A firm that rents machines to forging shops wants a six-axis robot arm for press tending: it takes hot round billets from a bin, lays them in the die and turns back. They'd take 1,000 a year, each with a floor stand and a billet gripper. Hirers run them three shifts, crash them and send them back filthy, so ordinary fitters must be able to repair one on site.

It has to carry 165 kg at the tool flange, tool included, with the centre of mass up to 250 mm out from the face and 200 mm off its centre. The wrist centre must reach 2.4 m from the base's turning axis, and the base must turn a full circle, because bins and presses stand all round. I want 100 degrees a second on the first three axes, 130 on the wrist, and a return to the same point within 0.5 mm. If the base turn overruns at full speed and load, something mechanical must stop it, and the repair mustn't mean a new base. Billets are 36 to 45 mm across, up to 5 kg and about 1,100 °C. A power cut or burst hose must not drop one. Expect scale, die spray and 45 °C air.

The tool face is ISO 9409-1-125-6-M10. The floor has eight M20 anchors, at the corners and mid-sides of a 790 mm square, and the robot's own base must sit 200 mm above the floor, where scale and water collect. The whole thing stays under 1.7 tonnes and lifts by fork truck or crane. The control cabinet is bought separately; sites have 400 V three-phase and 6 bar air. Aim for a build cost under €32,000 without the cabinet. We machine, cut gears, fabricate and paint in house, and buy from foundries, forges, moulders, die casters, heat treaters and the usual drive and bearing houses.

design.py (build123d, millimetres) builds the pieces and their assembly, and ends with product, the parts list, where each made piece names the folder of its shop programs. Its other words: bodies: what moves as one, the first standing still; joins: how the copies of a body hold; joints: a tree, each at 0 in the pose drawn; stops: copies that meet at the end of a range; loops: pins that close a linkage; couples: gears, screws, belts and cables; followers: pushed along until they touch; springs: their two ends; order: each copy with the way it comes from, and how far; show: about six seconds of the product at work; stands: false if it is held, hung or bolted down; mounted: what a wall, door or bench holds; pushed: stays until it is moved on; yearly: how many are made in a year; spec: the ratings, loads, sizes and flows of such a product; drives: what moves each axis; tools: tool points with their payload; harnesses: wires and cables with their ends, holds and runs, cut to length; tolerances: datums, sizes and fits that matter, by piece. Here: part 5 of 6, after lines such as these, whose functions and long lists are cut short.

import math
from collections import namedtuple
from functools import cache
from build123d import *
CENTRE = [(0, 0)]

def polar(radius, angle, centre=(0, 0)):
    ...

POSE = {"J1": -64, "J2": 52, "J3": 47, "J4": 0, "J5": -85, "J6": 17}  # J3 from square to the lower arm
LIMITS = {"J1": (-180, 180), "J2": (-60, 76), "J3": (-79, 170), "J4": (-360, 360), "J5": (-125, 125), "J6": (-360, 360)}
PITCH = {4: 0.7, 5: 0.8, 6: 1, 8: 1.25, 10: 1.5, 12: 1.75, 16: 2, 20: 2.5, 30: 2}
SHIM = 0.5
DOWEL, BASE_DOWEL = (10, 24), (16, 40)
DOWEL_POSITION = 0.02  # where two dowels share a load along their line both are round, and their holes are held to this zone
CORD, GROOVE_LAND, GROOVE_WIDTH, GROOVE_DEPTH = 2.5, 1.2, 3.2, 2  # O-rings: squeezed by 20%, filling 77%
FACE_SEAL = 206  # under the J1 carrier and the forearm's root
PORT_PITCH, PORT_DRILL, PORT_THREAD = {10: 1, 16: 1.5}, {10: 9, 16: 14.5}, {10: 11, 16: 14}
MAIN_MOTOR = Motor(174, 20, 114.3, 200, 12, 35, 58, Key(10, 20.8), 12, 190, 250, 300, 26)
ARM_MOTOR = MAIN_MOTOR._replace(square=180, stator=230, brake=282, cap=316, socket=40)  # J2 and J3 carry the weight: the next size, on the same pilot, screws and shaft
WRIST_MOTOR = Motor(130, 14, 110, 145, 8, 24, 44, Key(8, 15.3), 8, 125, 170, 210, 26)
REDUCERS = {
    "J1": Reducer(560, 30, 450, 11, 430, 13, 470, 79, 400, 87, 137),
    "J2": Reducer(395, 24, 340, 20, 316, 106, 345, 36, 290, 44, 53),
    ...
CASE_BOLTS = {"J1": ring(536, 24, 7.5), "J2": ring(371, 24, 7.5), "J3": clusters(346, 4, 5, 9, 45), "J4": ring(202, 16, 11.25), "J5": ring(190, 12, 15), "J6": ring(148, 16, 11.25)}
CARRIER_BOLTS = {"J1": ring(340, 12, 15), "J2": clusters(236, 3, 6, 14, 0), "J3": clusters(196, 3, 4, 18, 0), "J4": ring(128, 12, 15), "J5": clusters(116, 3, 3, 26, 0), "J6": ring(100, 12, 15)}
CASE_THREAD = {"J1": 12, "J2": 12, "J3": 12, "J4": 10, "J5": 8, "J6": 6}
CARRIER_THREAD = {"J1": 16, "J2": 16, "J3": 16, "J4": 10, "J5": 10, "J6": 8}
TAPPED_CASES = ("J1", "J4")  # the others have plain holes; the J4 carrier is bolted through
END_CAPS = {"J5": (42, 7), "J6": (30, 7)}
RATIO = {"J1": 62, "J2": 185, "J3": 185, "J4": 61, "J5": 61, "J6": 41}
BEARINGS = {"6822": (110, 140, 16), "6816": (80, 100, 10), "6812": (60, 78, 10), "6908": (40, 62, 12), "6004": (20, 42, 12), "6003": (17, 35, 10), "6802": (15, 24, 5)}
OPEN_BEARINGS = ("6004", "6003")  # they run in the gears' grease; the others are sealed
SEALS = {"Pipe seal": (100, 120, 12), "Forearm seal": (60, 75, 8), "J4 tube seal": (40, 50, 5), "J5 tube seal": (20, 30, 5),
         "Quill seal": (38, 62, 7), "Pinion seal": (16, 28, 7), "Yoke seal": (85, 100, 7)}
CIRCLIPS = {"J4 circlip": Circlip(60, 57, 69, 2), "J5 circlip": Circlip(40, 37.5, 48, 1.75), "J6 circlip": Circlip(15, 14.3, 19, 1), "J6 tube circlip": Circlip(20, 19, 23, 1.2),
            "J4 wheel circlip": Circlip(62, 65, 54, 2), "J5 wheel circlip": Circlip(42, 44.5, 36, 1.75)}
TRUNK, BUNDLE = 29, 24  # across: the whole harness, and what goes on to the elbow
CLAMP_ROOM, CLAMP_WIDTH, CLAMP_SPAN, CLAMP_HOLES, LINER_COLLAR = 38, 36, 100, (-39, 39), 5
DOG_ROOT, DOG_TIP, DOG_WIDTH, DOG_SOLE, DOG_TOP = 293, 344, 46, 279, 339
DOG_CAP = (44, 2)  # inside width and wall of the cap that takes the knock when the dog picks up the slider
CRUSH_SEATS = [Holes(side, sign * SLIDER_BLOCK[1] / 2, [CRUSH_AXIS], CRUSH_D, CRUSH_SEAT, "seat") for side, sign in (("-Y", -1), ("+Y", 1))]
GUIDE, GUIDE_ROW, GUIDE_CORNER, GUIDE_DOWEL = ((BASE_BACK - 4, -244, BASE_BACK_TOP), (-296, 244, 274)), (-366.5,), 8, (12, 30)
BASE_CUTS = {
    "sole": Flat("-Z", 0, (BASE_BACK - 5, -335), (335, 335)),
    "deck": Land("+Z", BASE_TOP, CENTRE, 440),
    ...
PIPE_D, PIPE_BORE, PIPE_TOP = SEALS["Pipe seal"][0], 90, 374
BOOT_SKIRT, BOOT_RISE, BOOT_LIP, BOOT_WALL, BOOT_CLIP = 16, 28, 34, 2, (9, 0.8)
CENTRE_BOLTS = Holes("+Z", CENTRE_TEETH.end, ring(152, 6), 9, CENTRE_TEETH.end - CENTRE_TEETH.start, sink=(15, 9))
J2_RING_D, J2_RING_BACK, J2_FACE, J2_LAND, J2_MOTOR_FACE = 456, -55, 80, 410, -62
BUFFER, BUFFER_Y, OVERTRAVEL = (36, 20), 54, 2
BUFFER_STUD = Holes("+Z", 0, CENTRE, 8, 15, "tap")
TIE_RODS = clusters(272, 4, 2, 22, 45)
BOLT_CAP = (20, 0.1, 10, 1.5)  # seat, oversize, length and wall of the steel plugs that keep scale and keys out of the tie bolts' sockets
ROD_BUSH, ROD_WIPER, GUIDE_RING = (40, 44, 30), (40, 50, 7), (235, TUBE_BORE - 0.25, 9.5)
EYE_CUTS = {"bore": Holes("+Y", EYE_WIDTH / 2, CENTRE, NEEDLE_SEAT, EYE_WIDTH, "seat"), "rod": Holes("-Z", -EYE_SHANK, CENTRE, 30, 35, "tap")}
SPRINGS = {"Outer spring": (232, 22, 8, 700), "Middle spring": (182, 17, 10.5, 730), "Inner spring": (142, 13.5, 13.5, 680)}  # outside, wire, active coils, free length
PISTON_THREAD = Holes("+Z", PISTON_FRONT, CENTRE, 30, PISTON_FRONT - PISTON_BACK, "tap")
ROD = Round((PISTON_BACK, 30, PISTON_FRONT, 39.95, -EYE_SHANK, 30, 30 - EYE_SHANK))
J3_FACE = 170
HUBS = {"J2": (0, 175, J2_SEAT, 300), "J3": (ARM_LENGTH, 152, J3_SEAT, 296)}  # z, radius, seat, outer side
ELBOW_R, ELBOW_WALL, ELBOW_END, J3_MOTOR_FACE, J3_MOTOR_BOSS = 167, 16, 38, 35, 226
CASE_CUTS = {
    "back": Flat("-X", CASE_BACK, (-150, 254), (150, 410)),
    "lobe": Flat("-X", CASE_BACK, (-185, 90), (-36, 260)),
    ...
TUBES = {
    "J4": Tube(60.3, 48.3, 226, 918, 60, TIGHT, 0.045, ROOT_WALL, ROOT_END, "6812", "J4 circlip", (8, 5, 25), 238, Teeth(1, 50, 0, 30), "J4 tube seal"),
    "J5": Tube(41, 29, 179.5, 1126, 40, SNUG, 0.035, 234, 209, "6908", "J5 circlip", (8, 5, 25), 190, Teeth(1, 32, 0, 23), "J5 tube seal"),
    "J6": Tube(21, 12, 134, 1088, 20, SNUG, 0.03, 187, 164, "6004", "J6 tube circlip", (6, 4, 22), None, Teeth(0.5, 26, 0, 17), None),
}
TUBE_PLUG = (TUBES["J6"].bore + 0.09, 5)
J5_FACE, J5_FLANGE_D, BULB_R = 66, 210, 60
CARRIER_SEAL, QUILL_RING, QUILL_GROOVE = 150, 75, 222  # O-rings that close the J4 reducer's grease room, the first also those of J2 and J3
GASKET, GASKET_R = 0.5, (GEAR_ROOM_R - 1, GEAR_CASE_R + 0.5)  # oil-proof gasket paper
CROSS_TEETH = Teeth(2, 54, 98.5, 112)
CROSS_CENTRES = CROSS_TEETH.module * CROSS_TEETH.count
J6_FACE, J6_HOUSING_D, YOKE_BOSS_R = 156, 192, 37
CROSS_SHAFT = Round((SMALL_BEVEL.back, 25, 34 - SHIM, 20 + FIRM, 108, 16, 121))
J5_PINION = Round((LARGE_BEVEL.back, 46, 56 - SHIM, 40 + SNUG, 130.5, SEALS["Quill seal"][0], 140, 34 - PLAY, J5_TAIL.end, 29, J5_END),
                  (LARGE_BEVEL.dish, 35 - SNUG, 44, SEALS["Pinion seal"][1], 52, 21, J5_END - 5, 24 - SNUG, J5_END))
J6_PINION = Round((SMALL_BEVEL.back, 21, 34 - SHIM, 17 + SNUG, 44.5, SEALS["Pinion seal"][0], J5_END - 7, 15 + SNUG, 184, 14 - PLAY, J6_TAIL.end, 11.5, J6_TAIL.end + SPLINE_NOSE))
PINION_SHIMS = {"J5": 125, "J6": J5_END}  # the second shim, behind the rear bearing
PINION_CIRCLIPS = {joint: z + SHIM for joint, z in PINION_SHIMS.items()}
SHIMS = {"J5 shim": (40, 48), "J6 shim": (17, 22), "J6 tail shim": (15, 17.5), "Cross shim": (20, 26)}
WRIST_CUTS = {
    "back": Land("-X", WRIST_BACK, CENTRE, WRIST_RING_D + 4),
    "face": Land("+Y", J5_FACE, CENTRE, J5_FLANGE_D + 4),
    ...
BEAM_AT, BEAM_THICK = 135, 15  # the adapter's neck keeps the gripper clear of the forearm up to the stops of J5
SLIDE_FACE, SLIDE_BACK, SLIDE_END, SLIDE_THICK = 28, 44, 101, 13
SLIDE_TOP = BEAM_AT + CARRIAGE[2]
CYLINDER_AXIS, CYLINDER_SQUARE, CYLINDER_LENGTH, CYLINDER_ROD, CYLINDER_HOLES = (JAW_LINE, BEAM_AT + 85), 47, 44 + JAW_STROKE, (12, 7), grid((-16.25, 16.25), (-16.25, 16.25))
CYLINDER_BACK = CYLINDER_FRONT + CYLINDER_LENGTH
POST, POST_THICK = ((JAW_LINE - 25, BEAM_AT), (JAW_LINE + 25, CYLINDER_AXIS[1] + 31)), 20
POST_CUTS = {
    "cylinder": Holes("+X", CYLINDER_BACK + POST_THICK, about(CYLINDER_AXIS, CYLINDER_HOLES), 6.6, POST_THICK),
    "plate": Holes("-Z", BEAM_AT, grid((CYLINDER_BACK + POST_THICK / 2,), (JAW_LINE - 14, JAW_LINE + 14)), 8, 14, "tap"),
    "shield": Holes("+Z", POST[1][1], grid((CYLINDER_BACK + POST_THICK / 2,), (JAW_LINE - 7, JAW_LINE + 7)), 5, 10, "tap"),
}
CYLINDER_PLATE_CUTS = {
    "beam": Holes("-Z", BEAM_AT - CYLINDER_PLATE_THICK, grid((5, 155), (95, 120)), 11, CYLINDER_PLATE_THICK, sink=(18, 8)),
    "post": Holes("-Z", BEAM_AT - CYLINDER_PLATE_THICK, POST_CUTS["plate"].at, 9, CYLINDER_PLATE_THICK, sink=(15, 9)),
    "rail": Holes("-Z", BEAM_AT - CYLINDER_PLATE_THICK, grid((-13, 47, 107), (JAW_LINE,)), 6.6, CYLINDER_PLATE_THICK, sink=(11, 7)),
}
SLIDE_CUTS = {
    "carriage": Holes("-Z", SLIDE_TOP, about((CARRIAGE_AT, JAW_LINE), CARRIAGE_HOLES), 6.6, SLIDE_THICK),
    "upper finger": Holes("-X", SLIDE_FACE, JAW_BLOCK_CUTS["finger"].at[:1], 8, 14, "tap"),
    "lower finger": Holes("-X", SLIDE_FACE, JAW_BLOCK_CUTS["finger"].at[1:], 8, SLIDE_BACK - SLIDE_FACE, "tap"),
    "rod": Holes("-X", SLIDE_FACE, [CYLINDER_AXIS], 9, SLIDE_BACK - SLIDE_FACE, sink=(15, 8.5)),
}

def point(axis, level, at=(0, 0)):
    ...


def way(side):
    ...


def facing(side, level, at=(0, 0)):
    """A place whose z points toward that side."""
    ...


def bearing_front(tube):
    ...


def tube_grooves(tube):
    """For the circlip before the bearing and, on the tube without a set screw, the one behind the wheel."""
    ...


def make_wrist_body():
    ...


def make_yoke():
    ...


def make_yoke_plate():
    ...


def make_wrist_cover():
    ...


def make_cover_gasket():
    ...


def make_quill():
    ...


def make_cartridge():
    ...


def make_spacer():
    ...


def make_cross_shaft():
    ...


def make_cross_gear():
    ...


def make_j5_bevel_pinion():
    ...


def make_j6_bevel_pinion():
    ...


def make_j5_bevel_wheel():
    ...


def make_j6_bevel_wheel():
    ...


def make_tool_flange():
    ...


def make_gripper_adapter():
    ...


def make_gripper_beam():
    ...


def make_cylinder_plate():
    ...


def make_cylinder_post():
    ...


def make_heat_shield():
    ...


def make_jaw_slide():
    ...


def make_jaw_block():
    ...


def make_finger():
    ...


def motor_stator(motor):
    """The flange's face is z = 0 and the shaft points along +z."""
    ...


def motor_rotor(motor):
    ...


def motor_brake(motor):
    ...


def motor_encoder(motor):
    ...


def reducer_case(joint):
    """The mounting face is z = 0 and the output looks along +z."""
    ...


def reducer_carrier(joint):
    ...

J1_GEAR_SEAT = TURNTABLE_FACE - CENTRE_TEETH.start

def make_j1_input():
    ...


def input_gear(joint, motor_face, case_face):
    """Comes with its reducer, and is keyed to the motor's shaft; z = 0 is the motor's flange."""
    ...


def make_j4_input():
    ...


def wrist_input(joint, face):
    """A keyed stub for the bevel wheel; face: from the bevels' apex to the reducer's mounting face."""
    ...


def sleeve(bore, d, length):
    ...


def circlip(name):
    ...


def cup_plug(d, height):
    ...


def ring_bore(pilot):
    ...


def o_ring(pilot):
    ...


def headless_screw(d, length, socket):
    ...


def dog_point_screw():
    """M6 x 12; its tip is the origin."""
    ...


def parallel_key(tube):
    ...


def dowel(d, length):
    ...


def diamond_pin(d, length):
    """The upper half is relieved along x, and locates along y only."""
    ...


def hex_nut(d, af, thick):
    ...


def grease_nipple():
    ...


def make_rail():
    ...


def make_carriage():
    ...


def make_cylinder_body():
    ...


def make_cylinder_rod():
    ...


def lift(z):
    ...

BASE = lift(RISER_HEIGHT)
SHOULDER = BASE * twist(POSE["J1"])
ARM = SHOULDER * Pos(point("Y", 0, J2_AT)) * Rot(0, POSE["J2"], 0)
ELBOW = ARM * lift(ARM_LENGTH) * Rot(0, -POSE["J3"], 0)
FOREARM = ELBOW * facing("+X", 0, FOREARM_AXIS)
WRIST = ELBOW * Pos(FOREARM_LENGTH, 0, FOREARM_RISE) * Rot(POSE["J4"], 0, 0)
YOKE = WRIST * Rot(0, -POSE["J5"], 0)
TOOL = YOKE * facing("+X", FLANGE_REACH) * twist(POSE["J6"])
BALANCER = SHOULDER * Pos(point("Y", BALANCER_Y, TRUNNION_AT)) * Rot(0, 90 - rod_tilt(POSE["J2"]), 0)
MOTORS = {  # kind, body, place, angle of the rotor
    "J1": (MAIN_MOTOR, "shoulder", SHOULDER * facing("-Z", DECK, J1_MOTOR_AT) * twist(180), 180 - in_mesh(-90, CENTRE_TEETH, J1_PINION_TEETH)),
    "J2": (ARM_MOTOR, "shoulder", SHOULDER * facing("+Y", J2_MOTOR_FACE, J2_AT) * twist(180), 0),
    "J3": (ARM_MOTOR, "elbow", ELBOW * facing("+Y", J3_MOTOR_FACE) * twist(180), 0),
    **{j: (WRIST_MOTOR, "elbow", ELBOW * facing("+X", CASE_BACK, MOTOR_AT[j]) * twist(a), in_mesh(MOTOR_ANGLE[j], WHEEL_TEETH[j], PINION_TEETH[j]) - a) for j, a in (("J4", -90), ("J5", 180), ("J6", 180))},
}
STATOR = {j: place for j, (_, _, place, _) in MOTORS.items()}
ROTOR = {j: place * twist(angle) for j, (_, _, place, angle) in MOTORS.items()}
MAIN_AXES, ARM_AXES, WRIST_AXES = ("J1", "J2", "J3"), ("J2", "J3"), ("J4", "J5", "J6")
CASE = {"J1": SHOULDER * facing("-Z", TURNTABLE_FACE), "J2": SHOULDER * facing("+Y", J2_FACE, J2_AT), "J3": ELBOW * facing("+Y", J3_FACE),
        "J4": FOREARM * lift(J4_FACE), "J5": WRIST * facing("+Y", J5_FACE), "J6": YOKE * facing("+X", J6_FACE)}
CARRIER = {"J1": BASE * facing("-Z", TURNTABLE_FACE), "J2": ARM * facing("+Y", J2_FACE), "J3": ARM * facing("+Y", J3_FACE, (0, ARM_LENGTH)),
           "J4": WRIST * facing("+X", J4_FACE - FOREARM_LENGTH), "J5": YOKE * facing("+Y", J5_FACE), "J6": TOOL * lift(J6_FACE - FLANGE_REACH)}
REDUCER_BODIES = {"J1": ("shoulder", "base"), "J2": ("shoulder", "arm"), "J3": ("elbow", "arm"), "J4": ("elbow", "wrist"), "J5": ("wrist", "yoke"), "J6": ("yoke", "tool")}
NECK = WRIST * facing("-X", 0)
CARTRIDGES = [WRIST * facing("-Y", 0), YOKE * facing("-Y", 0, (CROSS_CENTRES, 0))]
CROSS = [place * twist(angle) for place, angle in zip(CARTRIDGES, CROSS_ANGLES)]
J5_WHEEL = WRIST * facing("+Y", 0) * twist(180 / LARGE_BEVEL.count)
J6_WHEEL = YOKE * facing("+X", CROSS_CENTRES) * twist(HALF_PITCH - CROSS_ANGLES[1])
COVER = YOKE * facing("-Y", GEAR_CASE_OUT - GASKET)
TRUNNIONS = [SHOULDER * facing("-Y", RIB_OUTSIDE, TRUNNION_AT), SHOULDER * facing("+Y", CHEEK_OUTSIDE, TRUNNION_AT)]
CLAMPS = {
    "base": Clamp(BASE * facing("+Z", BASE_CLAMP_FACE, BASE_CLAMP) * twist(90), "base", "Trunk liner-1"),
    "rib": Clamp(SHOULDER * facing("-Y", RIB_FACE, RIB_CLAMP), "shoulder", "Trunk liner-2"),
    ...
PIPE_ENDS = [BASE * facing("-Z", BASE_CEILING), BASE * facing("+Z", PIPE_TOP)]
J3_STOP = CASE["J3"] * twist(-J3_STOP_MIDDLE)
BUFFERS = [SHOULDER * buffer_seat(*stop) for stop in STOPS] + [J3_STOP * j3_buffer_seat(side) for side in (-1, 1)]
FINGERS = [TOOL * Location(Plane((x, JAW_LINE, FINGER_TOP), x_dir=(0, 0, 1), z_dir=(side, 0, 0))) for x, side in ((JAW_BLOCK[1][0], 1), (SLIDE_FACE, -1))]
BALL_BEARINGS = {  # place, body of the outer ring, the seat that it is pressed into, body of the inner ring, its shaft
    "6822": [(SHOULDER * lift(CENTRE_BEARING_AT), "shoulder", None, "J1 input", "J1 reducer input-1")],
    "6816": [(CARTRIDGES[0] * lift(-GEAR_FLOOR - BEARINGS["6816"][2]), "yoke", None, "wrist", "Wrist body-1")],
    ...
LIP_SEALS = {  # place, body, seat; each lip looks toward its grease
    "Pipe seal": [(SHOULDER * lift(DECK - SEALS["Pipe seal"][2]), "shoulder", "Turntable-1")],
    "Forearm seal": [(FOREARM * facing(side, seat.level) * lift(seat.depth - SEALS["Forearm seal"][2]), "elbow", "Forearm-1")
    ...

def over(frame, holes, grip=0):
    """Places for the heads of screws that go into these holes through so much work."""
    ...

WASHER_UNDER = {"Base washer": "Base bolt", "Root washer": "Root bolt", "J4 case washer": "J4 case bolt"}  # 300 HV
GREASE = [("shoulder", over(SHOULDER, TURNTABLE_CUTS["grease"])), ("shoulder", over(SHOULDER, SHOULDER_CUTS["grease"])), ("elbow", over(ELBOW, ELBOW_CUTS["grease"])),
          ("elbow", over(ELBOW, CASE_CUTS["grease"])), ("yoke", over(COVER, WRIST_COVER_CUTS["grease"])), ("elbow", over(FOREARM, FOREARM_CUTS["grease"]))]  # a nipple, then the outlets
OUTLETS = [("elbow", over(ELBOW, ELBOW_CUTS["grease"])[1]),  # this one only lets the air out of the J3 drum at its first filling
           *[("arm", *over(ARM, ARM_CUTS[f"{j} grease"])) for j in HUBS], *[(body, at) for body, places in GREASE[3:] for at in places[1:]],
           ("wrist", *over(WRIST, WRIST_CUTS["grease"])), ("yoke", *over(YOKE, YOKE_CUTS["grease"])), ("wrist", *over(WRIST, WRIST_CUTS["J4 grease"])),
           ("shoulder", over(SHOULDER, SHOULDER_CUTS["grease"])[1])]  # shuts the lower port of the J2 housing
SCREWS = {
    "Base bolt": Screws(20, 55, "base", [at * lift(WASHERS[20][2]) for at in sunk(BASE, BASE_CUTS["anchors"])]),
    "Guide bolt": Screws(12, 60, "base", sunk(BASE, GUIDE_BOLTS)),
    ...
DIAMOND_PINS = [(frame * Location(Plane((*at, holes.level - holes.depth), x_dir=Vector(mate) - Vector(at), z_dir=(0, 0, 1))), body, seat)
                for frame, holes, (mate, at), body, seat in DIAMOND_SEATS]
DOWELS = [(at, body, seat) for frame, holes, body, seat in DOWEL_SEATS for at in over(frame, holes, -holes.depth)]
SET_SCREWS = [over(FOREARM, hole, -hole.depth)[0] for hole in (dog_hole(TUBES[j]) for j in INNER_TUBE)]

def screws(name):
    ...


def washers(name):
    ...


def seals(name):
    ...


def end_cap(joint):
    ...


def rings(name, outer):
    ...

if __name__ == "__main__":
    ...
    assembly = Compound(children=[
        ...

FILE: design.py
        FOREARM * lift(TUBES["J6"].start) * cup_plug(*TUBE_PLUG),  # Tube plug-1
        FOREARM * lift(bearing_front(TUBES["J4"])) * circlip("J4 circlip"),  # J4 circlip-1
        *[place * circlip("J5 circlip") for place in (FOREARM * lift(bearing_front(TUBES["J5"])), NECK * lift(PINION_CIRCLIPS["J5"]))],  # J5 circlip
        *[FOREARM * lift(z) * circlip("J6 tube circlip") for _, z, _ in tube_grooves(TUBES["J6"])],  # J6 tube circlip
        FOREARM * facing("-Z", TUBES["J5"].bearing_at) * circlip("J4 wheel circlip"),  # J4 wheel circlip-1
        FOREARM * facing("-Z", TUBES["J6"].bearing_at) * circlip("J5 wheel circlip"),  # J5 wheel circlip-1
        FOREARM * parallel_key(TUBES["J4"]),  # J4 key-1
        FOREARM * parallel_key(TUBES["J5"]),  # J5 key-1
        FOREARM * parallel_key(TUBES["J6"]),  # J6 key-1
        *[place * dog_point_screw() for place in SET_SCREWS],  # Set screw
        WRIST * make_wrist_body(),  # Wrist body-1
        NECK * make_quill(),  # Quill-1
        NECK * make_j5_bevel_pinion(),  # J5 bevel pinion-1
        NECK * make_j6_bevel_pinion(),  # J6 bevel pinion-1
        NECK * lift(PINION_CIRCLIPS["J6"]) * circlip("J6 circlip"),  # J6 circlip-1
        *[NECK * lift(z) * sleeve(*SHIMS["J5 shim"], SHIM) for z in (J5_PINION.outside[2], PINION_SHIMS["J5"])],  # J5 shim
        NECK * lift(J6_PINION.outside[2]) * sleeve(*SHIMS["J6 shim"], SHIM),  # J6 shim-1
        NECK * lift(PINION_SHIMS["J6"]) * sleeve(*SHIMS["J6 tail shim"], SHIM),  # J6 tail shim-1
        *[place * lift(CROSS_SHAFT.outside[2]) * sleeve(*SHIMS["Cross shim"], SHIM) for place in CROSS],  # Cross shim
        J5_WHEEL * make_j5_bevel_wheel(),  # J5 bevel wheel-1
        J6_WHEEL * make_j6_bevel_wheel(),  # J6 bevel wheel-1
        *[place * make_cartridge() for place in CARTRIDGES],  # Cartridge
        *[place * make_cross_shaft() for place in CROSS],  # Cross shaft
        *[place * make_spacer() for place in CROSS],  # Spacer
        *[place * make_cross_gear() for place in CROSS],  # Cross gear
        *[place * lift(CROSS_TEETH.end) * hex_nut(16, 24, 8) for place in CROSS],  # Cross nut
        YOKE * make_yoke(),  # Yoke-1
        YOKE * make_yoke_plate(),  # Yoke plate-1
        COVER * lift(-GASKET) * make_cover_gasket(),  # Cover gasket-1
        COVER * make_wrist_cover(),  # Wrist cover-1
        TOOL * make_tool_flange(),  # Tool flange-1
        TOOL * make_gripper_adapter(),  # Gripper adapter-1
        TOOL * lift(BEAM_AT) * make_gripper_beam(),  # Gripper beam-1
        TOOL * make_cylinder_plate(),  # Cylinder plate-1
        TOOL * make_jaw_block(),  # Jaw block-1
        TOOL * make_cylinder_body(),  # Cylinder body-1
        TOOL * make_cylinder_rod(),  # Cylinder rod-1
        TOOL * make_cylinder_post(),  # Cylinder post-1
        TOOL * lift(POST[1][1]) * make_heat_shield(),  # Heat shield-1
        TOOL * make_rail(),  # Rail-1
        TOOL * make_carriage(),  # Carriage-1
        TOOL * make_jaw_slide(),  # Jaw slide-1
        *[place * make_finger() for place in FINGERS],  # Finger
        STATOR["J1"] * motor_stator(MAIN_MOTOR),  # Main motor stator-1
        ROTOR["J1"] * motor_rotor(MAIN_MOTOR),  # Main motor rotor-1
        STATOR["J1"] * motor_brake(MAIN_MOTOR),  # Main motor brake-1
        STATOR["J1"] * motor_encoder(MAIN_MOTOR),  # Main motor encoder-1
        *[STATOR[j] * motor_stator(ARM_MOTOR) for j in ARM_AXES],  # Arm motor stator
        *[ROTOR[j] * motor_rotor(ARM_MOTOR) for j in ARM_AXES],  # Arm motor rotor
        *[STATOR[j] * motor_brake(ARM_MOTOR) for j in ARM_AXES],  # Arm motor brake
        *[STATOR[j] * motor_encoder(ARM_MOTOR) for j in ARM_AXES],  # Arm motor encoder
        *[STATOR[j] * lift(-1) * o_ring(MAIN_MOTOR.pilot) for j in MAIN_AXES],  # Main motor O-ring
        *[STATOR[j] * motor_stator(WRIST_MOTOR) for j in WRIST_AXES],  # Wrist motor stator
        *[ROTOR[j] * motor_rotor(WRIST_MOTOR) for j in WRIST_AXES],  # Wrist motor rotor
        *[STATOR[j] * motor_brake(WRIST_MOTOR) for j in WRIST_AXES],  # Wrist motor brake
        *[STATOR[j] * motor_encoder(WRIST_MOTOR) for j in WRIST_AXES],  # Wrist motor encoder
        *[STATOR[j] * lift(-1) * o_ring(WRIST_MOTOR.pilot) for j in WRIST_AXES],  # Wrist motor O-ring
        CASE["J1"] * reducer_case("J1"),  # J1 reducer case-1
        CARRIER["J1"] * reducer_carrier("J1"),  # J1 reducer carrier-1
        CASE["J1"] * lift(1) * o_ring(REDUCERS["J1"].pilot),  # J1 O-ring-1
        CASE["J2"] * reducer_case("J2"),  # J2 reducer case-1
        CARRIER["J2"] * reducer_carrier("J2"),  # J2 reducer carrier-1
        CASE["J2"] * lift(1) * o_ring(REDUCERS["J2"].pilot),  # J2 O-ring-1
        CASE["J3"] * reducer_case("J3"),  # J3 reducer case-1
        CARRIER["J3"] * reducer_carrier("J3"),  # J3 reducer carrier-1
        CASE["J3"] * lift(1) * o_ring(REDUCERS["J3"].pilot),  # J3 O-ring-1
        CASE["J4"] * reducer_case("J4"),  # J4 reducer case-1
        CARRIER["J4"] * reducer_carrier("J4"),  # J4 reducer carrier-1
        CASE["J4"] * lift(1) * o_ring(REDUCERS["J4"].pilot),  # J4 O-ring-1
        CASE["J5"] * reducer_case("J5"),  # J5 reducer case-1
        CARRIER["J5"] * reducer_carrier("J5"),  # J5 reducer carrier-1
        CASE["J5"] * lift(1) * o_ring(REDUCERS["J5"].pilot),  # J5 O-ring-1
        CASE["J6"] * reducer_case("J6"),  # J6 reducer case-1
        CARRIER["J6"] * reducer_carrier("J6"),  # J6 reducer carrier-1
        CASE["J6"] * lift(1) * o_ring(REDUCERS["J6"].pilot),  # J6 O-ring-1
        *rings("6822", True),  # Bearing 6822 outer ring
        *rings("6822", False),  # Bearing 6822 inner ring
        *rings("6816", True),  # Bearing 6816 outer ring
        *rings("6816", False),  # Bearing 6816 inner ring
        *rings("6812", True),  # Bearing 6812 outer ring
        *rings("6812", False),  # Bearing 6812 inner ring
        *rings("6908", True),  # Bearing 6908 outer ring
        *rings("6908", False),  # Bearing 6908 inner ring
        *rings("6004", True),  # Bearing 6004 outer ring
        *rings("6004", False),  # Bearing 6004 inner ring
        *rings("6003", True),  # Bearing 6003 outer ring
        *rings("6003", False),  # Bearing 6003 inner ring
        *rings("6802", True),  # Bearing 6802 outer ring
        *rings("6802", False),  # Bearing 6802 inner ring
        *seals("Pipe seal"),  # Pipe seal
        *seals("Forearm seal"),  # Forearm seal
        *seals("J4 tube seal"),  # J4 tube seal
        *seals("J5 tube seal"),  # J5 tube seal
        *seals("Quill seal"),  # Quill seal
        *seals("Pinion seal"),  # Pinion seal
        *seals("Yoke seal"),  # Yoke seal
        CASE["J1"] * make_j1_input(),  # J1 reducer input-1
        ROTOR["J2"] * input_gear("J2", J2_MOTOR_FACE, J2_FACE),  # J2 reducer input-1
        ROTOR["J3"] * input_gear("J3", J3_MOTOR_FACE, J3_FACE),  # J3 reducer input-1
        CASE["J4"] * make_j4_input(),  # J4 reducer input-1
        J5_WHEEL * lift(J5_FACE) * wrist_input("J5", J5_FACE),  # J5 reducer input-1
        J6_WHEEL * lift(J6_FACE - CROSS_CENTRES) * wrist_input("J6", J6_FACE - CROSS_CENTRES),  # J6 reducer input-1
        end_cap("J5"),  # J5 end cap-1
        end_cap("J6"),  # J6 end cap-1
        *[places[0] * grease_nipple() for _, places in GREASE],  # Grease nipple
        *[place * headless_screw(10, 8, 4) for _, place in OUTLETS],  # Drain plug
        over(BASE, BASE_CUTS["grease"])[0] * headless_screw(16, 10, 5),  # Sump plug-1
        *[over(frame, groove, -GROOVE_DEPTH / 2)[0] * o_ring(groove.d) for frame, groove in ((BASE, BASE_CUTS["seal"]), (ELBOW, CASE_CUTS["seal"]))],  # Face O-ring
        *[place * o_ring(CARRIER_SEAL) for place in over(WRIST, WRIST_CUTS["seal"], -GROOVE_DEPTH / 2)],  # Carrier O-ring
        *[CARRIER[j] * lift(REDUCERS[j].face - GROOVE_DEPTH / 2) * o_ring(CARRIER_SEAL) for j in HUBS],  # Carrier O-ring
        NECK * lift(QUILL_GROOVE + GROOVE_WIDTH / 2) * o_ring(QUILL_RING),  # Quill O-ring-1
        *[place * dowel(*DOWEL) for place, _, _ in DOWELS],  # Dowel
        *[place * diamond_pin(*DOWEL) for place, _, _ in DIAMOND_PINS],  # Diamond pin
        *washers("Base washer"),  # Base washer
        *washers("Root washer"),  # Root washer
        *washers("J4 case washer"),  # J4 case washer
        *screws("Base bolt"),  # Base bolt
        *screws("J1 carrier bolt"),  # J1 carrier bolt
        *screws("Base clamp screw"),  # Base clamp screw
        *screws("Guide bolt"),  # Guide bolt
        *screws("Panel screw"),  # Panel screw
        *screws("Earth stud"),  # Earth stud
        *screws("Socket screw"),  # Socket screw
        *screws("Centre gear screw"),  # Centre gear screw
        *screws("J1 case bolt"),  # J1 case bolt
        *screws("Shoulder tie screw"),  # Shoulder tie screw
        *screws("Elbow tie screw"),  # Elbow tie screw
        *screws("Foot bolt"),  # Foot bolt
        *screws("Heel bolt"),  # Heel bolt
        *screws("Cheek bolt"),  # Cheek bolt
        *screws("J1 motor screw"),  # J1 motor screw
        *screws("J2 motor screw"),  # J2 motor screw
        *screws("J3 motor screw"),  # J3 motor screw
        *screws("Wrist motor screw"),  # Wrist motor screw
        *screws("J1 shaft screw"),  # J1 shaft screw
        *screws("J2 shaft screw"),  # J2 shaft screw
        *screws("J3 shaft screw"),  # J3 shaft screw
        *screws("J4 shaft screw"),  # J4 shaft screw
        *screws("J5 shaft screw"),  # J5 shaft screw
        *screws("J6 shaft screw"),  # J6 shaft screw
        *screws("J2 case bolt"),  # J2 case bolt
        *screws("J2 carrier bolt"),  # J2 carrier bolt
        *screws("J3 carrier bolt"),  # J3 carrier bolt
        *screws("J3 case bolt"),  # J3 case bolt
        *screws("Trunnion screw"),  # Trunnion screw
        *screws("Rod pin screw"),  # Rod pin screw
        *screws("Tie bolt"),  # Tie bolt
        *screws("Rod cover screw"),  # Rod cover screw
        *screws("Box guard screw"),  # Box guard screw
        *screws("Drum screw"),  # Drum screw
        *screws("Shoulder clamp screw"),  # Shoulder clamp screw
        *screws("Cheek clamp screw"),  # Cheek clamp screw
        *screws("Arm clamp screw"),  # Arm clamp screw
        *screws("Elbow clamp screw"),  # Elbow clamp screw
        *screws("Case clamp screw"),  # Case clamp screw
        *screws("Bracket screw"),  # Bracket screw
        *screws("J3 stop bolt"),  # J3 stop bolt
        *screws("Valve screw"),  # Valve screw
        *screws("Hood screw"),  # Hood screw
        *screws("Root bolt"),  # Root bolt
        *screws("Retainer screw"),  # Retainer screw
        *screws("J4 case bolt"),  # J4 case bolt
        *screws("J4 carrier bolt"),  # J4 carrier bolt
        *screws("Quill screw"),  # Quill screw
        *screws("J5 case bolt"),  # J5 case bolt
        *screws("J5 carrier bolt"),  # J5 carrier bolt
        *screws("Yoke bolt"),  # Yoke bolt
        *screws("Wrist cartridge screw"),  # Wrist cartridge screw
        *screws("Yoke cartridge screw"),  # Yoke cartridge screw
        *screws("Cover screw"),  # Cover screw
        *screws("J6 case bolt"),  # J6 case bolt
        *screws("J6 carrier bolt"),  # J6 carrier bolt
        *screws("Tool bolt"),  # Tool bolt
        *screws("Beam bolt"),  # Beam bolt
        *screws("Plate bolt"),  # Plate bolt
        *screws("Post screw"),  # Post screw
        *screws("Rail screw"),  # Rail screw
        *screws("Cylinder screw"),  # Cylinder screw
        *screws("Shield screw"),  # Shield screw
        *screws("Carriage screw"),  # Carriage screw
        *screws("Slide screw"),  # Slide screw
        *screws("Fixed finger screw"),  # Fixed finger screw
        *screws("Moving finger screw"),  # Moving finger screw
    ])


# ================================================================ the product
def spot(frame, *at):
    return [round(v, 4) for v in (frame * Pos(*at)).position]


def aim(frame, *toward):
    return [round(v, 7) for v in (frame * Pos(*(toward or (0, 0, 1)))).position - frame.position]


def screws_of(name):
    return SCREWS[WASHER_UNDER.get(name, name)]


def copies(name, *numbers):
    return [f"{name}-{k}" for k in numbers or range(1, len(screws_of(name).places) + 1)]


def firsts(*names):
    return [f"{name}-1" for name in names]


def motor_part(joint, part):
    kind, axes = ("Wrist", WRIST_AXES) if joint in WRIST_AXES else ("Arm", ARM_AXES) if joint in ARM_AXES and part != "O-ring" else ("Main", MAIN_AXES)
    return f"{kind} motor {part}-{axes.index(joint) + 1}"


def bearing(name, number=1):
    return [f"Bearing {name} outer ring-{number}", f"Bearing {name} inner ring-{number}"]


def tapped(side, level, places, d, depth, male=False, pitch=None):
    return [{"male": male, "d": d, "pitch": pitch or PITCH[d], "from": list(point(side, level, at)), "to": list(point(side, level, at) - way(side) * depth)} for at in places]


def held_close(holes):
    middles = [point(holes.side, holes.level, at) - way(holes.side) * holes.depth / 2 for at in holes.at]
    return {"features": [{"at": list(middle), "size": "H7", "position": DOWEL_POSITION} for middle in middles]}


YELLOW, DARK, BLACK = "#f4d80c paint", "#26262c paint", "blackened steel"
IRON, DUCTILE, LIGHT_CAST, ALUMINIUM, PLATE, THIN_SHEET = "cast iron", "ductile iron", "aluminium A356", "aluminium 6061-T6", "mild steel S235", "steel DC01"
GEAR_STEEL, SHAFT_STEEL, C45 = "case-hardening steel 16MnCr5", "alloy steel 42CrMo4", "steel C45"
MADE = [
    (PLATE, DARK, ["Floor plate", "Riser wall", "Gusset", "Riser top", "Connector panel", "Clamp tray", "Gripper beam", "J3 stop"]),
    (PLATE, BLACK, ["Crush tube"]),
    (IRON, DARK, ["Base"]),
    (DUCTILE, DARK, ["Stop guide"]),
    (DUCTILE, YELLOW, ["Turntable", "Shoulder", "Cheek", "Lower arm", "Balancer cap", "Balancer head", "Wrist body", "Yoke", "Yoke plate"]),
    (LIGHT_CAST, YELLOW, ["Elbow housing", "Forearm"]),  # in T6
    (THIN_SHEET, DARK, ["Tie bracket", "Rod cover"]),
    (THIN_SHEET, YELLOW, ["Box guard", "Box back", "Drum rim", "Drum shell", "Drum end", "Drum back", "Hood", "Hood back", "Hood front", "Hood tab", "Cable cover", "Cable clamp"]),
    (PLATE, YELLOW, ["Balancer tube", "Cable bracket"]),
    ("card", "#26262c plastic", ["Cover gasket"]),
    (ALUMINIUM, YELLOW, ["Wrist cover"]),
    (ALUMINIUM, "aluminium", ["Quill", "Jaw block", "Jaw slide"]),
    (C45, BLACK, ["Cable pipe", "Piston", "Rod eye", "Cartridge", "Spacer", "Tool flange", "Gripper adapter", "Cylinder plate", "Cylinder post"]),
    ("stainless steel 304", "stainless steel", ["Heat shield"]),
    ("acetal (POM)", "black plastic", ["Steady ring", "Pipe bush"]),
    (SHAFT_STEEL, "chrome", ["Balancer rod"]),
    (SHAFT_STEEL, BLACK, ["J4 tube", "J5 tube", "J6 tube", "Finger", "Stop slider"]),
    (GEAR_STEEL, BLACK, ["Trunnion pin", "Rod pin"]),
    (GEAR_STEEL, "ground steel", ["Centre gear", "J1 pinion", "J4 pinion", "J5 pinion", "J6 pinion", "J4 wheel", "J5 wheel", "J6 wheel", "Cross gear", "Cross shaft",
                                  "J5 bevel pinion", "J6 bevel pinion", "J5 bevel wheel", "J6 bevel wheel"]),
    ("spring steel", BLACK, list(SPRINGS)),
]
PIECES = {name: {"folder": name.lower().replace(" ", "_"), "material": material, "finish": finish} for material, finish, names in MADE for name in names}
PIECES["Piston"]["threads"] = tapped(*PISTON_THREAD[:5])
PIECES["Balancer rod"]["threads"] = tapped("-Z", ROD.outside[0], CENTRE, 30, 25, True) + tapped("+Z", ROD.outside[-1], CENTRE, 30, 25, True)
PIECES["Rod eye"]["threads"] = tapped(*EYE_CUTS["rod"][:5])
PIECES |= {name: {"bought": f"ISO4762 M{s.d}x{s.length}", "finish": BLACK} for name, s in SCREWS.items()}

MOTOR_TORQUE = {MAIN_MOTOR: (30, 80), ARM_MOTOR: (45, 77), WRIST_MOTOR: (12, 32)}  # N m: stall, and peak at the current limit of its amplifier
EFFICIENCY, OVERLOAD = 0.8, 2.5  # a reducer bears 2.5 times its rating while it speeds up or brakes
for kind, motor, rating, grams in (("Main", MAIN_MOTOR, "5.5 kW", (15500, 6500, 4200, 800)), ("Arm", ARM_MOTOR, "7.5 kW", (21000, 8700, 4600, 700)),
                                   ("Wrist", WRIST_MOTOR, "2.7 kW", (6200, 2400, 1900, 500))):
    unit = {"bought": f"AC servo motor 400 V {rating} {MOTOR_TORQUE[motor][0]} N m 4000 rpm with 90 V brake and absolute encoder"}
    PIECES |= {
        f"{kind} motor stator": unit | {"material": "steel", "finish": "black paint", "grams": grams[0]},
        f"{kind} motor rotor": unit | {"material": "steel", "finish": "ground steel", "grams": grams[1], "threads": tapped("+Z", motor.length, CENTRE, motor.thread, 28)},
        f"{kind} motor brake": unit | {"material": "steel", "finish": "black paint", "grams": grams[2]},
        f"{kind} motor encoder": unit | {"material": "PBT-GF30", "finish": "#d0202a plastic", "grams": grams[3]},
    }
PIECES |= {f"{kind} motor O-ring": {"bought": f"ORING {ring_bore(motor.pilot)}x{CORD}"} for kind, motor in (("Main", MAIN_MOTOR), ("Wrist", WRIST_MOTOR))}
REDUCER_DATA = {"J1": (4900, 48000, 72000, 6000), "J2": (7000, 27000, 56000, 2000), "J3": (6200, 29000, 38300, 2700),
                "J4": (1200, 6000, 9000, 900), "J5": (1000, 3600, 4800, 400), "J6": (500, 1800, 3700, 250)}  # rated N m; grams of case, carrier, input
for joint, (torque, *grams) in REDUCER_DATA.items():
    unit = {"bought": f"{'hollow ' * (joint in TAPPED_CASES)}cycloidal reducer {REDUCERS[joint].d} mm {torque / 1000:g} kN m ratio {RATIO[joint]} with main bearings and seals, greased", "material": "steel", "finish": BLACK}
    PIECES |= {
        f"{joint} reducer case": unit | {"grams": grams[0], "threads": tapped("-Z", 0, CASE_BOLTS[joint] * (joint in TAPPED_CASES), CASE_THREAD[joint], 28)},
        f"{joint} reducer carrier": unit | {"grams": grams[1], "threads": tapped("+Z", REDUCERS[joint].face, CARRIER_BOLTS[joint] * (joint != "J4"), CARRIER_THREAD[joint], 2 * CARRIER_THREAD[joint])},
        f"{joint} reducer input": unit | {"grams": grams[2], "threads": tapped("-Z", J1_GEAR_SEAT, CENTRE_BOLTS.at * (joint == "J1"), 8, 18)},
        f"{joint} O-ring": {"bought": f"ORING {ring_bore(REDUCERS[joint].pilot)}x{CORD}"},
    }
for name, (bore, d, width) in BEARINGS.items():
    for part in ("outer", "inner"):
        PIECES[f"Bearing {name} {part} ring"] = {"bought": f"ball bearing {name}{'-2RS' * (name not in OPEN_BEARINGS)} C3, {bore} x {d} x {width}", "material": "bearing steel", "finish": "ground steel"}
for name, (bore, d, width) in SEALS.items():
    PIECES[name] = {"bought": f"rotary shaft seal {bore} x {d} x {width}, type A, nbr", "material": "rubber", "finish": "black rubber"}
for joint, (d, width) in END_CAPS.items():
    PIECES[f"{joint} end cap"] = {"bought": f"sealing end cap {d} x {width}, nbr on a steel cup", "material": "rubber", "finish": "black rubber"}
for name, clip in CIRCLIPS.items():
    kind = "bore circlip DIN 472" if clip.groove > clip.d else "shaft circlip DIN 471"
    PIECES[name] = {"bought": f"{kind} {clip.d} x {clip.thick}", "material": "spring steel", "finish": BLACK, "flexible": True}
for name, (bore, d) in SHIMS.items():
    PIECES[name] = {"bought": f"shim ring {bore} x {d} x {SHIM}, steel", "material": "spring steel", "finish": "ground steel"}
for name, bore in (("Trunk liner", TRUNK), ("Bundle liner", BUNDLE)):
    PIECES[name] = {"bought": f"slit rubber insert for cable clamps, {CLAMP_ROOM} square, bore {bore}, nbr", "material": "rubber", "finish": "black rubber", "flexible": True}
PIECES |= {name: {"bought": f"ISO7089 M{screws_of(name).d}", "finish": BLACK} for name in WASHER_UNDER}
CYLINDER = {"bought": "compact air cylinder 32 x 50, FKM seals for 150 C, inside thread M8, with pilot-operated check valves and brass fittings for 6 mm hose"}
RAIL = {"bought": "profile rail and carriage 25, standard, 146 long, tapped from below, 26.5 kN", "material": "bearing steel", "finish": "ground steel"}
PIECES |= {
    "Needle bearing": {"bought": "drawn cup needle bearing HK4020-2RS, sealed and greased, 40 x 47 x 20", "material": "bearing steel", "finish": "ground steel", "grams": 62},
    "Nose bearing": {"bought": "drawn cup needle bearing HK4012, 40 x 47 x 12", "material": "bearing steel", "finish": "ground steel", "grams": 30},
    "Rod bush": {"bought": "wrapped composite bush {} x {} x {}, PTFE on bronze, runs dry".format(*ROD_BUSH), "material": "bronze", "finish": "bronze"},
    "Rod wiper": {"bought": "rod wiper in a steel case {} x {} x {}, nbr".format(*ROD_WIPER), "material": "rubber", "finish": "black rubber"},
    "Guide ring": {"bought": "slit piston guide ring 240 x 235 x 9.5, PTFE with bronze", "material": "PTFE", "finish": "bronze", "flexible": True},
    "Tube plug": {"bought": "cup plug DIN 443 12", "material": "zinc steel", "finish": "zinc steel"},
    "Carrier O-ring": {"bought": f"ORING {ring_bore(CARRIER_SEAL)}x{CORD}"},
    "Quill O-ring": {"bought": f"ORING {ring_bore(QUILL_RING)}x{CORD}"},
    "Pipe seal": PIECES["Pipe seal"] | {"grams": 90},
    "J1 pinion washer": {"bought": "large washer DIN 440 M12", "material": "steel", "finish": BLACK},
    "Wrist pinion washer": {"bought": "large washer DIN 440 M8", "material": "steel", "finish": BLACK},
    "Retainer washer": {"bought": "large or penny washer M6, 25 x 1.5, zinc steel", "material": "zinc steel", "finish": "zinc steel"},
    "Cross nut": {"bought": "ISO4035 M16x1.5"},
    "Earth nut": {"bought": "ISO7040 M5"},
    "Earth washer": {"bought": "toothed lock washer DIN 6798 A M5", "material": "spring steel", "finish": "zinc steel"},
    "Air inlet nut": {"bought": "ISO4035 M16x1.5"},
    "Buffer": {"bought": "rubber buffer {} x {} with M8 stud".format(*BUFFER), "material": "rubber NR", "finish": "black rubber", "threads": tapped("+Z", 0, CENTRE, 8, BUFFER_STUD.depth - 3, True)},
    "Hose strap": {"bought": "double-loop cable tie 10 x 650", "material": "PA6", "finish": "black plastic", "flexible": True},
    **{f"{j} key": {"bought": "parallel key DIN 6885-3 A {} x {} x {}".format(*tube.key), "material": "steel C45", "finish": "ground steel"} for j, tube in TUBES.items()},
    "Set screw": {"bought": "set screw with dog point ISO 4028 M6 x 12", "material": "steel", "finish": BLACK, "threads": tapped("+Z", 12, CENTRE, 6, 9, True)},
    "Bolt cap": {"bought": f"steel core plug {BOLT_CAP[0]} x {BOLT_CAP[2]}, pressed in flush", "material": "zinc steel", "finish": "zinc steel"},
    "Pipe boot": {"bought": f"slit conical cable boot {PIPE_D} to {BOOT_LIP}, silicone", "material": "silicone", "finish": "black rubber", "flexible": True},
    "Dog cap": {"bought": f"rectangular end cap {DOG_CAP[0]} x {DOG_TOP - DOG_SOLE}, polyurethane rubber 90 A", "material": "rubber", "finish": "black rubber"},
    "Boot clip": {"bought": "stepless hose clip 104 x 9, stainless", "material": "stainless steel", "finish": "stainless steel", "flexible": True},
    "Guide dowel": {"bought": "ISO2338 {}x{}".format(*GUIDE_DOWEL)},
    "Dowel": {"bought": "ISO2338 {}x{}".format(*DOWEL)},
    "Diamond pin": {"bought": "diamond locating pin {} x {}, shank p6, head g6, hardened and ground".format(*DOWEL), "material": "bearing steel", "finish": "ground steel"},
    "Base dowel": {"bought": "ISO2338 {}x{}".format(*BASE_DOWEL)},
    "Grease nipple": {"bought": "grease nipple M10x1, DIN 71412 A, straight", "material": "zinc steel", "finish": "zinc steel", "grams": 6, "threads": tapped("+Z", 0, CENTRE, 10, 5.5, True, PORT_PITCH[10])},
    "Drain plug": {"bought": "taper screw plug DIN906 M10x1, steel, hexagon socket 5", "material": PLATE, "finish": BLACK, "grams": 3.9,
                   "threads": tapped("+Z", 0, CENTRE, 10, 8, True, PORT_PITCH[10])},
    "Sump plug": {"bought": "taper screw plug DIN906 M16x1.5, steel, hexagon socket 8", "material": PLATE, "finish": BLACK, "grams": 12,
                  "threads": tapped("+Z", 0, CENTRE, 16, 10, True, PORT_PITCH[16])},
    "Face O-ring": {"bought": f"ORING {ring_bore(FACE_SEAL)}x{CORD}"},
    "Power socket": {"bought": "heavy-duty modular panel connector size 24 B, 500 V, 12 pins of 40 A and 28 of 16 A", "material": "aluminium", "finish": "aluminium", "grams": 340},
    "Signal socket": {"bought": "heavy-duty panel connector size 16 B, 40 pins, 250 V 10 A", "material": "aluminium", "finish": "aluminium", "grams": 220},
    "Battery box": {"bought": "battery box with lid, 0.5 A fuse and four 1.5 V alkaline D cells, 6 V", "material": "ABS", "finish": "black plastic", "grams": 720},
    "Air inlet": {"bought": "bulkhead push-in fitting M16x1.5 for 6 mm hose", "material": "brass", "finish": "nickel", "threads": tapped("+Z", 0, CENTRE, 16, 20, True, 1.5)},
    "Valve": {"bought": "5/2 solenoid valve 24 V 2 W with push-in fittings", "material": "aluminium", "finish": "black paint", "grams": 240},

    "Cylinder body": CYLINDER | {"material": "aluminium", "finish": "aluminium", "grams": 330, "threads": tapped("+X", CYLINDER_BACK, POST_CUTS["cylinder"].at, 6, 12)},
    "Cylinder rod": CYLINDER | {"material": "stainless steel", "finish": "stainless steel", "grams": 52, "threads": tapped("-X", SLIDE_BACK, [CYLINDER_AXIS], 8, 14)},
    "Rail": RAIL | {"grams": 380, "threads": tapped("-Z", BEAM_AT, CYLINDER_PLATE_CUTS["rail"].at, 6, 12)},
    "Carriage": RAIL | {"grams": 510, "threads": tapped("+Z", SLIDE_TOP, SLIDE_CUTS["carriage"].at, 6, 8)},
}

BOLT_CAPS = copies("Bolt cap", *range(1, len(TIE_RODS) + 1))
BODIES = {
    "base": firsts("Floor plate", "Base"),
    "slider": firsts("Stop slider") + copies("Crush tube", 1, 2),
    "shoulder": firsts("Turntable", "Dog cap", "Shoulder", "Cheek", "Box guard", "Box back", "Drum rim", "Drum shell", "Drum end", "Drum back", "Tie bracket")
    + copies("Trunnion pin", 1, 2) + copies("Buffer", 1, 2),
    "arm": firsts("Lower arm", "Rod pin", "Cable cover") + copies("Carrier O-ring", 2, 3),
    "elbow": firsts("Elbow housing", "J3 stop", "Nose bearing", "Cable bracket", "Hood", "Hood back", "Hood front", "Hood tab", "Valve", "Forearm") + copies("Buffer", 3, 4)
    + copies("Hose strap", 1, 2) + copies("Retainer washer", 1, 2, 3) + copies("Root washer") + copies("J4 case washer") + ["Tie bracket-2", "Face O-ring-2"],
    "wrist": firsts("Wrist body", "Quill", "Cartridge", "Carrier O-ring", "Quill O-ring"),
    "yoke": firsts("Yoke", "Yoke plate", "Cover gasket", "Wrist cover", "J5 end cap") + ["Cartridge-2"],
    "tool": firsts("Tool flange", "J6 end cap", "Gripper adapter", "Gripper beam", "Cylinder plate", "Jaw block", "Rail", "Cylinder post", "Heat shield", "Cylinder body", "Finger"),
    "jaw": firsts("Carriage", "Jaw slide", "Cylinder rod") + ["Finger-2"],
    "balancer": firsts("Balancer cap", "Balancer tube", "Balancer head", "Rod bush", "Rod wiper", "Rod cover") + copies("Needle bearing", 1, 2) + BOLT_CAPS,
    "rod": firsts("Piston", "Guide ring", "Balancer rod", "Rod eye", *SPRINGS) + copies("Needle bearing", 3, 4),
    "J1 input": firsts("J1 reducer input", "Centre gear"),
    "J1 rotor": firsts("J1 pinion", "J1 pinion washer"),
    "J2 rotor": firsts("J2 reducer input"),
    "J3 rotor": firsts("J3 reducer input"),
    **{f"{j} rotor": [f"{j} pinion-1", f"Wrist pinion washer-{k}"] for k, j in enumerate(WRIST_AXES, 1)},
    "J4 shaft": firsts("J4 wheel", "J4 key", "J4 tube", "J4 circlip", "J4 wheel circlip", "J4 reducer input", "Set screw"),
    "J5 shaft": firsts("J5 wheel", "J5 key", "J5 tube", "J5 circlip", "J5 wheel circlip") + ["Set screw-2"],
    "J6 shaft": firsts("J6 wheel", "J6 key", "J6 tube", "J6 tube circlip", "Steady ring", "Tube plug") + ["J6 tube circlip-2"],
    "J5 bevel": firsts("J5 bevel pinion", "J5 shim") + ["J5 shim-2", "J5 circlip-2"],
    "J6 bevel": firsts("J6 bevel pinion", "J6 shim", "J6 tail shim", "J6 circlip"),
    "J5 input": firsts("J5 bevel wheel", "J5 reducer input"),
    "J6 input": firsts("J6 bevel wheel", "J6 reducer input"),
    "cross shaft 1": firsts("Cross shaft", "Cross shim", "Spacer", "Cross nut"),
    "cross gear": firsts("Cross gear"),
    "cross shaft 2": [f"{name}-2" for name in ("Cross shaft", "Cross shim", "Spacer", "Cross gear", "Cross nut")],
}
JOINS = [
    *[[wall, other, "weld"] for k, wall in enumerate(copies("Riser wall", 1, 2, 3, 4), 1) for other in ("Floor plate-1", "Riser top-1", f"Riser wall-{k % 4 + 1}")],  # MIG fillets
    *[[f"Gusset-{k + 1}", other, "weld"] for k in range(8) for other in ("Floor plate-1", f"Riser wall-{(k // 2 + 1) % 4 + 1}")],
    [*firsts("Clamp tray", "Connector panel"), "weld"],
    [*firsts("Dog cap", "Turntable"), "glue"],
    *[[*firsts(a, b), "weld"] for a, b in (("Box back", "Box guard"), ("Drum rim", "Drum shell"), ("Drum end", "Drum shell"), ("Drum back", "Drum end"), ("Drum back", "Drum shell"),
                                           ("Hood back", "Hood"), ("Hood front", "Hood"), ("Hood tab", "Hood front"))],  # TIG corner seams
    *[[*firsts(a, b), "press"] for a, b in (("Cable pipe", "Base"), ("Rod bush", "Balancer head"), ("Rod wiper", "Balancer head"), ("Nose bearing", "Elbow housing"),
                                            ("Steady ring", "J6 tube"), ("Tube plug", "J6 tube"), ("J5 bevel wheel", "J5 reducer input"), ("J6 bevel wheel", "J6 reducer input"))],
    *[[*firsts(f"{j} wheel", f"{j} tube"), "press"] for j in WRIST_AXES],
    *[[f"{name}-{k}", f"{seat}-1", "press"] for name, seat in (("Crush tube", "Stop slider"), ("Pipe bush", "Cable pipe"), ("Guide dowel", "Base")) for k in (1, 2)],
    *[[*firsts(a, b), "clamp"] for a, b in (("Boot clip", "Pipe boot"), ("Pipe boot", "Cable pipe"))],
    *[[cap, "Balancer head-1", "press"] for cap in BOLT_CAPS],
    *[[strap, "Forearm-1", "tie"] for strap in copies("Hose strap", 1, 2)],
    *[[dowel_pin, "Riser top-1", "press"] for dowel_pin in copies("Base dowel", 1, 2)],
    *[[*firsts(f"{j} end cap", f"{j} reducer carrier"), "press"] for j in END_CAPS],
    *[[f"Needle bearing-{k}", "Balancer cap-1" if k < 3 else "Rod eye-1", "press"] for k in (1, 2, 3, 4)],
]
for name, group in SCREWS.items():
    BODIES[group.body] += copies(name)
for joint, (_, body, _, _) in MOTORS.items():
    BODIES[body] += [motor_part(joint, part) for part in ("stator", "brake", "encoder", "O-ring")]
    BODIES[f"{joint} rotor"].append(motor_part(joint, "rotor"))
    BODIES[REDUCER_BODIES[joint][0]] += firsts(f"{joint} reducer case", f"{joint} O-ring")
    BODIES[REDUCER_BODIES[joint][1]] += firsts(f"{joint} reducer carrier")
for name, fitted in BALL_BEARINGS.items():
    for number, (_, outer_body, seat, inner_body, shaft) in enumerate(fitted, 1):
        for part, body, mate in zip(bearing(name, number), (outer_body, inner_body), (seat, shaft)):
            BODIES[body].append(part)
            JOINS += [[part, mate, "press"]] * bool(mate)
for name, fitted in (LIP_SEALS | {"Dowel": DOWELS, "Diamond pin": DIAMOND_PINS}).items():
    for number, (_, body, seat) in enumerate(fitted, 1):
        BODIES[body].append(f"{name}-{number}")
        JOINS.append([f"{name}-{number}", seat, "press"])
for number, clamp in enumerate(CLAMPS.values(), 1):
    BODIES[clamp.body] += [f"Cable clamp-{number}", clamp.liner]
for number, (body, _) in enumerate(GREASE, 1):
    BODIES[body].append(f"Grease nipple-{number}")
for number, (body, _) in enumerate(OUTLETS, 1):
    BODIES[body].append(f"Drain plug-{number}")


def hinge(name, on, moves, frame, axis=(0, 0, 1)):
    travel = {"range": [limit - POSE[name] for limit in LIMITS[name]]} if name in LIMITS else {}
    if name in WRIST_AXES:  # no axis has to move first; the controller holds the others still against the gears' coupling
        travel["after"] = {other: 0 for other in POSE if other != name}
    return {"name": name, "type": "hinge", "on": on, "moves": moves, "at": spot(frame, 0, 0, 0), "axis": aim(frame, *axis), **travel}


def spindle(body, on, frame):
    return hinge(body, on, body, frame)


def move(seconds, *angles, grip=0):
    return {"move": {**{j: angle - POSE[j] for j, angle in zip(POSE, angles)}, "grip": grip}, "seconds": seconds}


def couple(follows, drive, ratio, follower, driver, **more):
    return {"follows": follows, "drive": drive, "ratio": ratio, "between": [follower, driver], **more}


def put(names, frame=BASE, side="+Z", travel=120):
    return {"put": [names] if isinstance(names, str) else names, "from": aim(frame, *way(side)), "travel": travel}


def drive(*names):
    """Steps that lay these washers or drive these screws home: one for each direction."""
    steps = {}
    for name in names:
        for copy, place in zip(copies(name), screws_of(name).places):
            steps.setdefault((name, *[round(v, 3) + 0 for v in aim(place)]), put([], place, travel=screws_of(name).length + 5))["put"].append(copy)
    return list(steps.values())


def plug(*numbers):
    return [put(f"Drain plug-{k}", OUTLETS[k - 1][1], travel=15) for k in numbers]


def drive_from_aside(name):
    """Washers and bolts between the forearm's two flanges come in from four sides."""
    steps = {}
    for copy, place in zip(copies(name), screws_of(name).places):
        x, y, _ = (FOREARM.inverse() * place).position
        side = 90 * round(math.degrees(math.atan2(y, x)) / 90) % 360
        steps.setdefault(side, {"put": [], "path": [aim(place, 0, 0, screws_of(name).length + 5), aim(FOREARM, *polar(300, side), 0)]})["put"].append(copy)
    return list(steps.values())


def built(name, first, steps, frame, side, travel=150):
    return [{"group": name, "steps": [{"put": [first] if isinstance(first, str) else first}, *steps]}, put(f"@{name}", frame, side, travel)]


def fit_motor(joint):
    gear = [name for name in BODIES[f"{joint} rotor"] if "pinion" in name or "input" in name]
    steps = [put(name, STATOR[joint]) for name in (motor_part(joint, "O-ring"), *gear)] + drive(f"{joint} shaft screw")
    return built(f"{joint} motor", [motor_part(joint, part) for part in ("stator", "rotor", "brake", "encoder")], steps, STATOR[joint], "-Z", 260)


def reducer(joint):
    return firsts(*[f"{joint} reducer {part}" for part in ("case", "carrier", "input")[:2 if joint in ("J2", "J3") else 3]])


def fit_reducer(joint, *gear):
    steps = [put(name, CASE[joint], "-Z") for name in firsts(f"{joint} O-ring", *gear)] + [put(f"{joint} end cap-1", CASE[joint])] * (joint in END_CAPS)
    return built(f"{joint} reducer", reducer(joint), steps, CASE[joint], "+Z") + drive(f"{joint} case bolt")


def fit_wheel(joint):
    k, seal = WRIST_AXES.index(joint), TUBES[joint].seal or "Tube plug"
    key = {"put": [f"{joint} key-1"], "path": [aim(FOREARM, 3.5, 0, 0), aim(FOREARM, 0, 0, -120)]}
    lock = put(f"Set screw-{k + 1}", SET_SCREWS[k], travel=20) if TUBES[joint].screw else put("J6 tube circlip-2", FOREARM, "-Z")
    return [*from_behind(f"{seal}-1"), key, *from_behind(f"{joint} wheel-1"), lock]


def from_behind(*names):
    return [put(name, FOREARM, "-Z") for name in names]


def fit_clamps(*names):
    return [step for k, (name, clamp) in enumerate(CLAMPS.items(), 1) if name in names
            for step in (put(clamp.liner, clamp.place, travel=10), put(f"Cable clamp-{k}", clamp.place, travel=45))]


def from_the_rear(steps):
    """These come in level, under the balancer, before they go onto their seats."""
    return [{"put": step["put"], "path": [[60 * v for v in step["from"]], aim(SHOULDER, -600, 0, 0)]} for step in steps]


def fit_cartridge(k, screws_name):
    """The bearing behind the bevel goes into the cartridge first, so that a sleeve backs its inner ring while the shaft is pressed in."""
    frame = CARTRIDGES[k - 1]
    steps = [put(bearing("6004", 2 * k), frame, "-Z"), *built(f"bevel shaft {k}", f"Cross shaft-{k}", [put(f"Cross shim-{k}", frame)], frame, "-Z"),
             put(f"Spacer-{k}", frame), put(bearing("6004", 2 * k + 1), frame)]
    return [*built(f"cartridge {k}", f"Cartridge-{k}", steps, frame, "+Z"), *drive(screws_name), put(f"Cross gear-{k}", frame), put(f"Cross nut-{k}", frame)]


ORDER = [
    {"put": ["Floor plate-1"]},
    *[put(wall) for wall in copies("Riser wall", 1, 2, 3, 4)], put(copies("Gusset", *range(1, 9)), travel=200), put("Riser top-1"), put(copies("Base dowel", 1, 2)),
    *built("base", "Base-1", [
        put("Cable pipe-1"), put("Pipe bush-1", PIPE_ENDS[0]), put("Face O-ring-1"),
        # The centre bearing is pressed on at the bench, with the reducer's input sleeve on an anvil.
        *built("J1 reducer", reducer("J1"), [put("Centre gear-1"), *drive("Centre gear screw"), put(bearing("6822"))], BASE, "+Z", 250),
        *drive("J1 carrier bolt"), put("Sump plug-1", BASE, "+X", 15)], BASE, "+Z"),
    *drive("Base washer", "Base bolt"), put(copies("Guide dowel", 1, 2)),
    *built("slider", "Stop slider-1", [put(f"Crush tube-{k}", BASE, seat.side) for k, seat in enumerate(CRUSH_SEATS, 1)], BASE, "+Z"), put("Stop guide-1"), *drive("Guide bolt"),
    put("J1 O-ring-1", travel=150), put("Turntable-1", travel=150), *drive("J1 case bolt"),
    put("Dog cap-1", SHOULDER, "+X"), put("Pipe seal-1"), put("Pipe bush-2"), put(copies("Dowel", 1, 2) + copies("Diamond pin", 1, 2) + ["Grease nipple-1"]), put("Tie bracket-1"), *drive("Shoulder tie screw"),
    put("Shoulder-1"), put("Cheek-1"), *drive("Foot bolt", "Heel bolt", "Cheek bolt"), put("Grease nipple-2", SHOULDER, "-Y"), *plug(10),
    *[put(f"Buffer-{k}", BUFFERS[k - 1], travel=20) for k in (1, 2)],
    *fit_motor("J1"), *drive("J1 motor screw"),
    *fit_reducer("J2"), put("Carrier O-ring-2", ARM, "+Y"), {"put": ["Lower arm-1"], "path": [aim(ARM, 0, 12, 0), aim(ARM, 0, 0, 600)]}, *drive("J2 carrier bolt"), *plug(2),
    *fit_motor("J2"), *drive("J2 motor screw"),
    *built("balancer", "Balancer cap-1", [
        put("Needle bearing-1", BALANCER, "-Y"), put("Needle bearing-2", BALANCER, "+Y"), put("Balancer tube-1", BALANCER),
        *built("piston", "Piston-1", [{"put": ["Guide ring-1"], "in_place": "opened"}, put("Balancer rod-1", BALANCER)], BALANCER, "+Z", 400),
        *[put(name, BALANCER, travel=550) for name in firsts(*SPRINGS)],
        *built("head", "Balancer head-1", [*[put(name, BALANCER) for name in firsts("Rod bush", "Rod wiper", "Rod cover")], *drive("Rod cover screw")], BALANCER, "+Z", 250), *drive("Tie bolt"),
        put(BOLT_CAPS, BALANCER, travel=15),
        *built("eye", "Rod eye-1", [put("Needle bearing-3", BALANCER, "-Y"), put("Needle bearing-4", BALANCER, "+Y")], BALANCER, "+Z")], BALANCER, "-X", 400),
    *[put(f"Trunnion pin-{k}", place) for k, place in enumerate(TRUNNIONS, 1)], put("Rod pin-1", ARM, "+Y", 140), *drive("Trunnion screw", "Rod pin screw"),
    *built("elbow", "Elbow housing-1", [
        put("Nose bearing-1", ELBOW, "-X", 400), *fit_reducer("J3"), put("Carrier O-ring-3", ARM, "+Y"), put("J3 stop-1", J3_STOP), *drive("J3 stop bolt"), *[put(f"Buffer-{k}", BUFFERS[k - 1], travel=20) for k in (3, 4)],
        put("Dowel-3", ELBOW, "+X"), put("Grease nipple-3", ELBOW, "-Y"), put("Grease nipple-4", ELBOW, "+Y", 30), *plug(1, 4)], ELBOW, "-Y"), *drive("J3 carrier bolt"), *plug(3),
    *fit_motor("J3"), *drive("J3 motor screw"), put("Face O-ring-2", FOREARM),
    *built("forearm", "Forearm-1", [
        *from_behind("Forearm seal-1"), put("J4 tube-1", FOREARM, travel=1050), put("Forearm seal-2", FOREARM), put("Grease nipple-6", FOREARM, "-Y"),
        *from_behind("J4 circlip-1", bearing("6812"), copies("Retainer washer", 1, 2, 3)), *drive("Retainer screw"), *fit_wheel("J4"),
        put("J5 tube-1", FOREARM, travel=1050), *from_behind("J5 circlip-1", bearing("6908"), "J4 wheel circlip-1"), *fit_wheel("J5"),
        *built("inner tube", "J6 tube-1", [put("Steady ring-1", FOREARM)], FOREARM, "+Z", 1050),
        *from_behind("J6 tube circlip-1", bearing("6004"), "J5 wheel circlip-1"), *fit_wheel("J6")], FOREARM, "+Z"),
    *drive_from_aside("Root washer"), *drive_from_aside("Root bolt"),
    put("Valve-1", FOREARM), *drive("Valve screw"), put("Cable bracket-1", ELBOW, "+Y"), *drive("Bracket screw"),
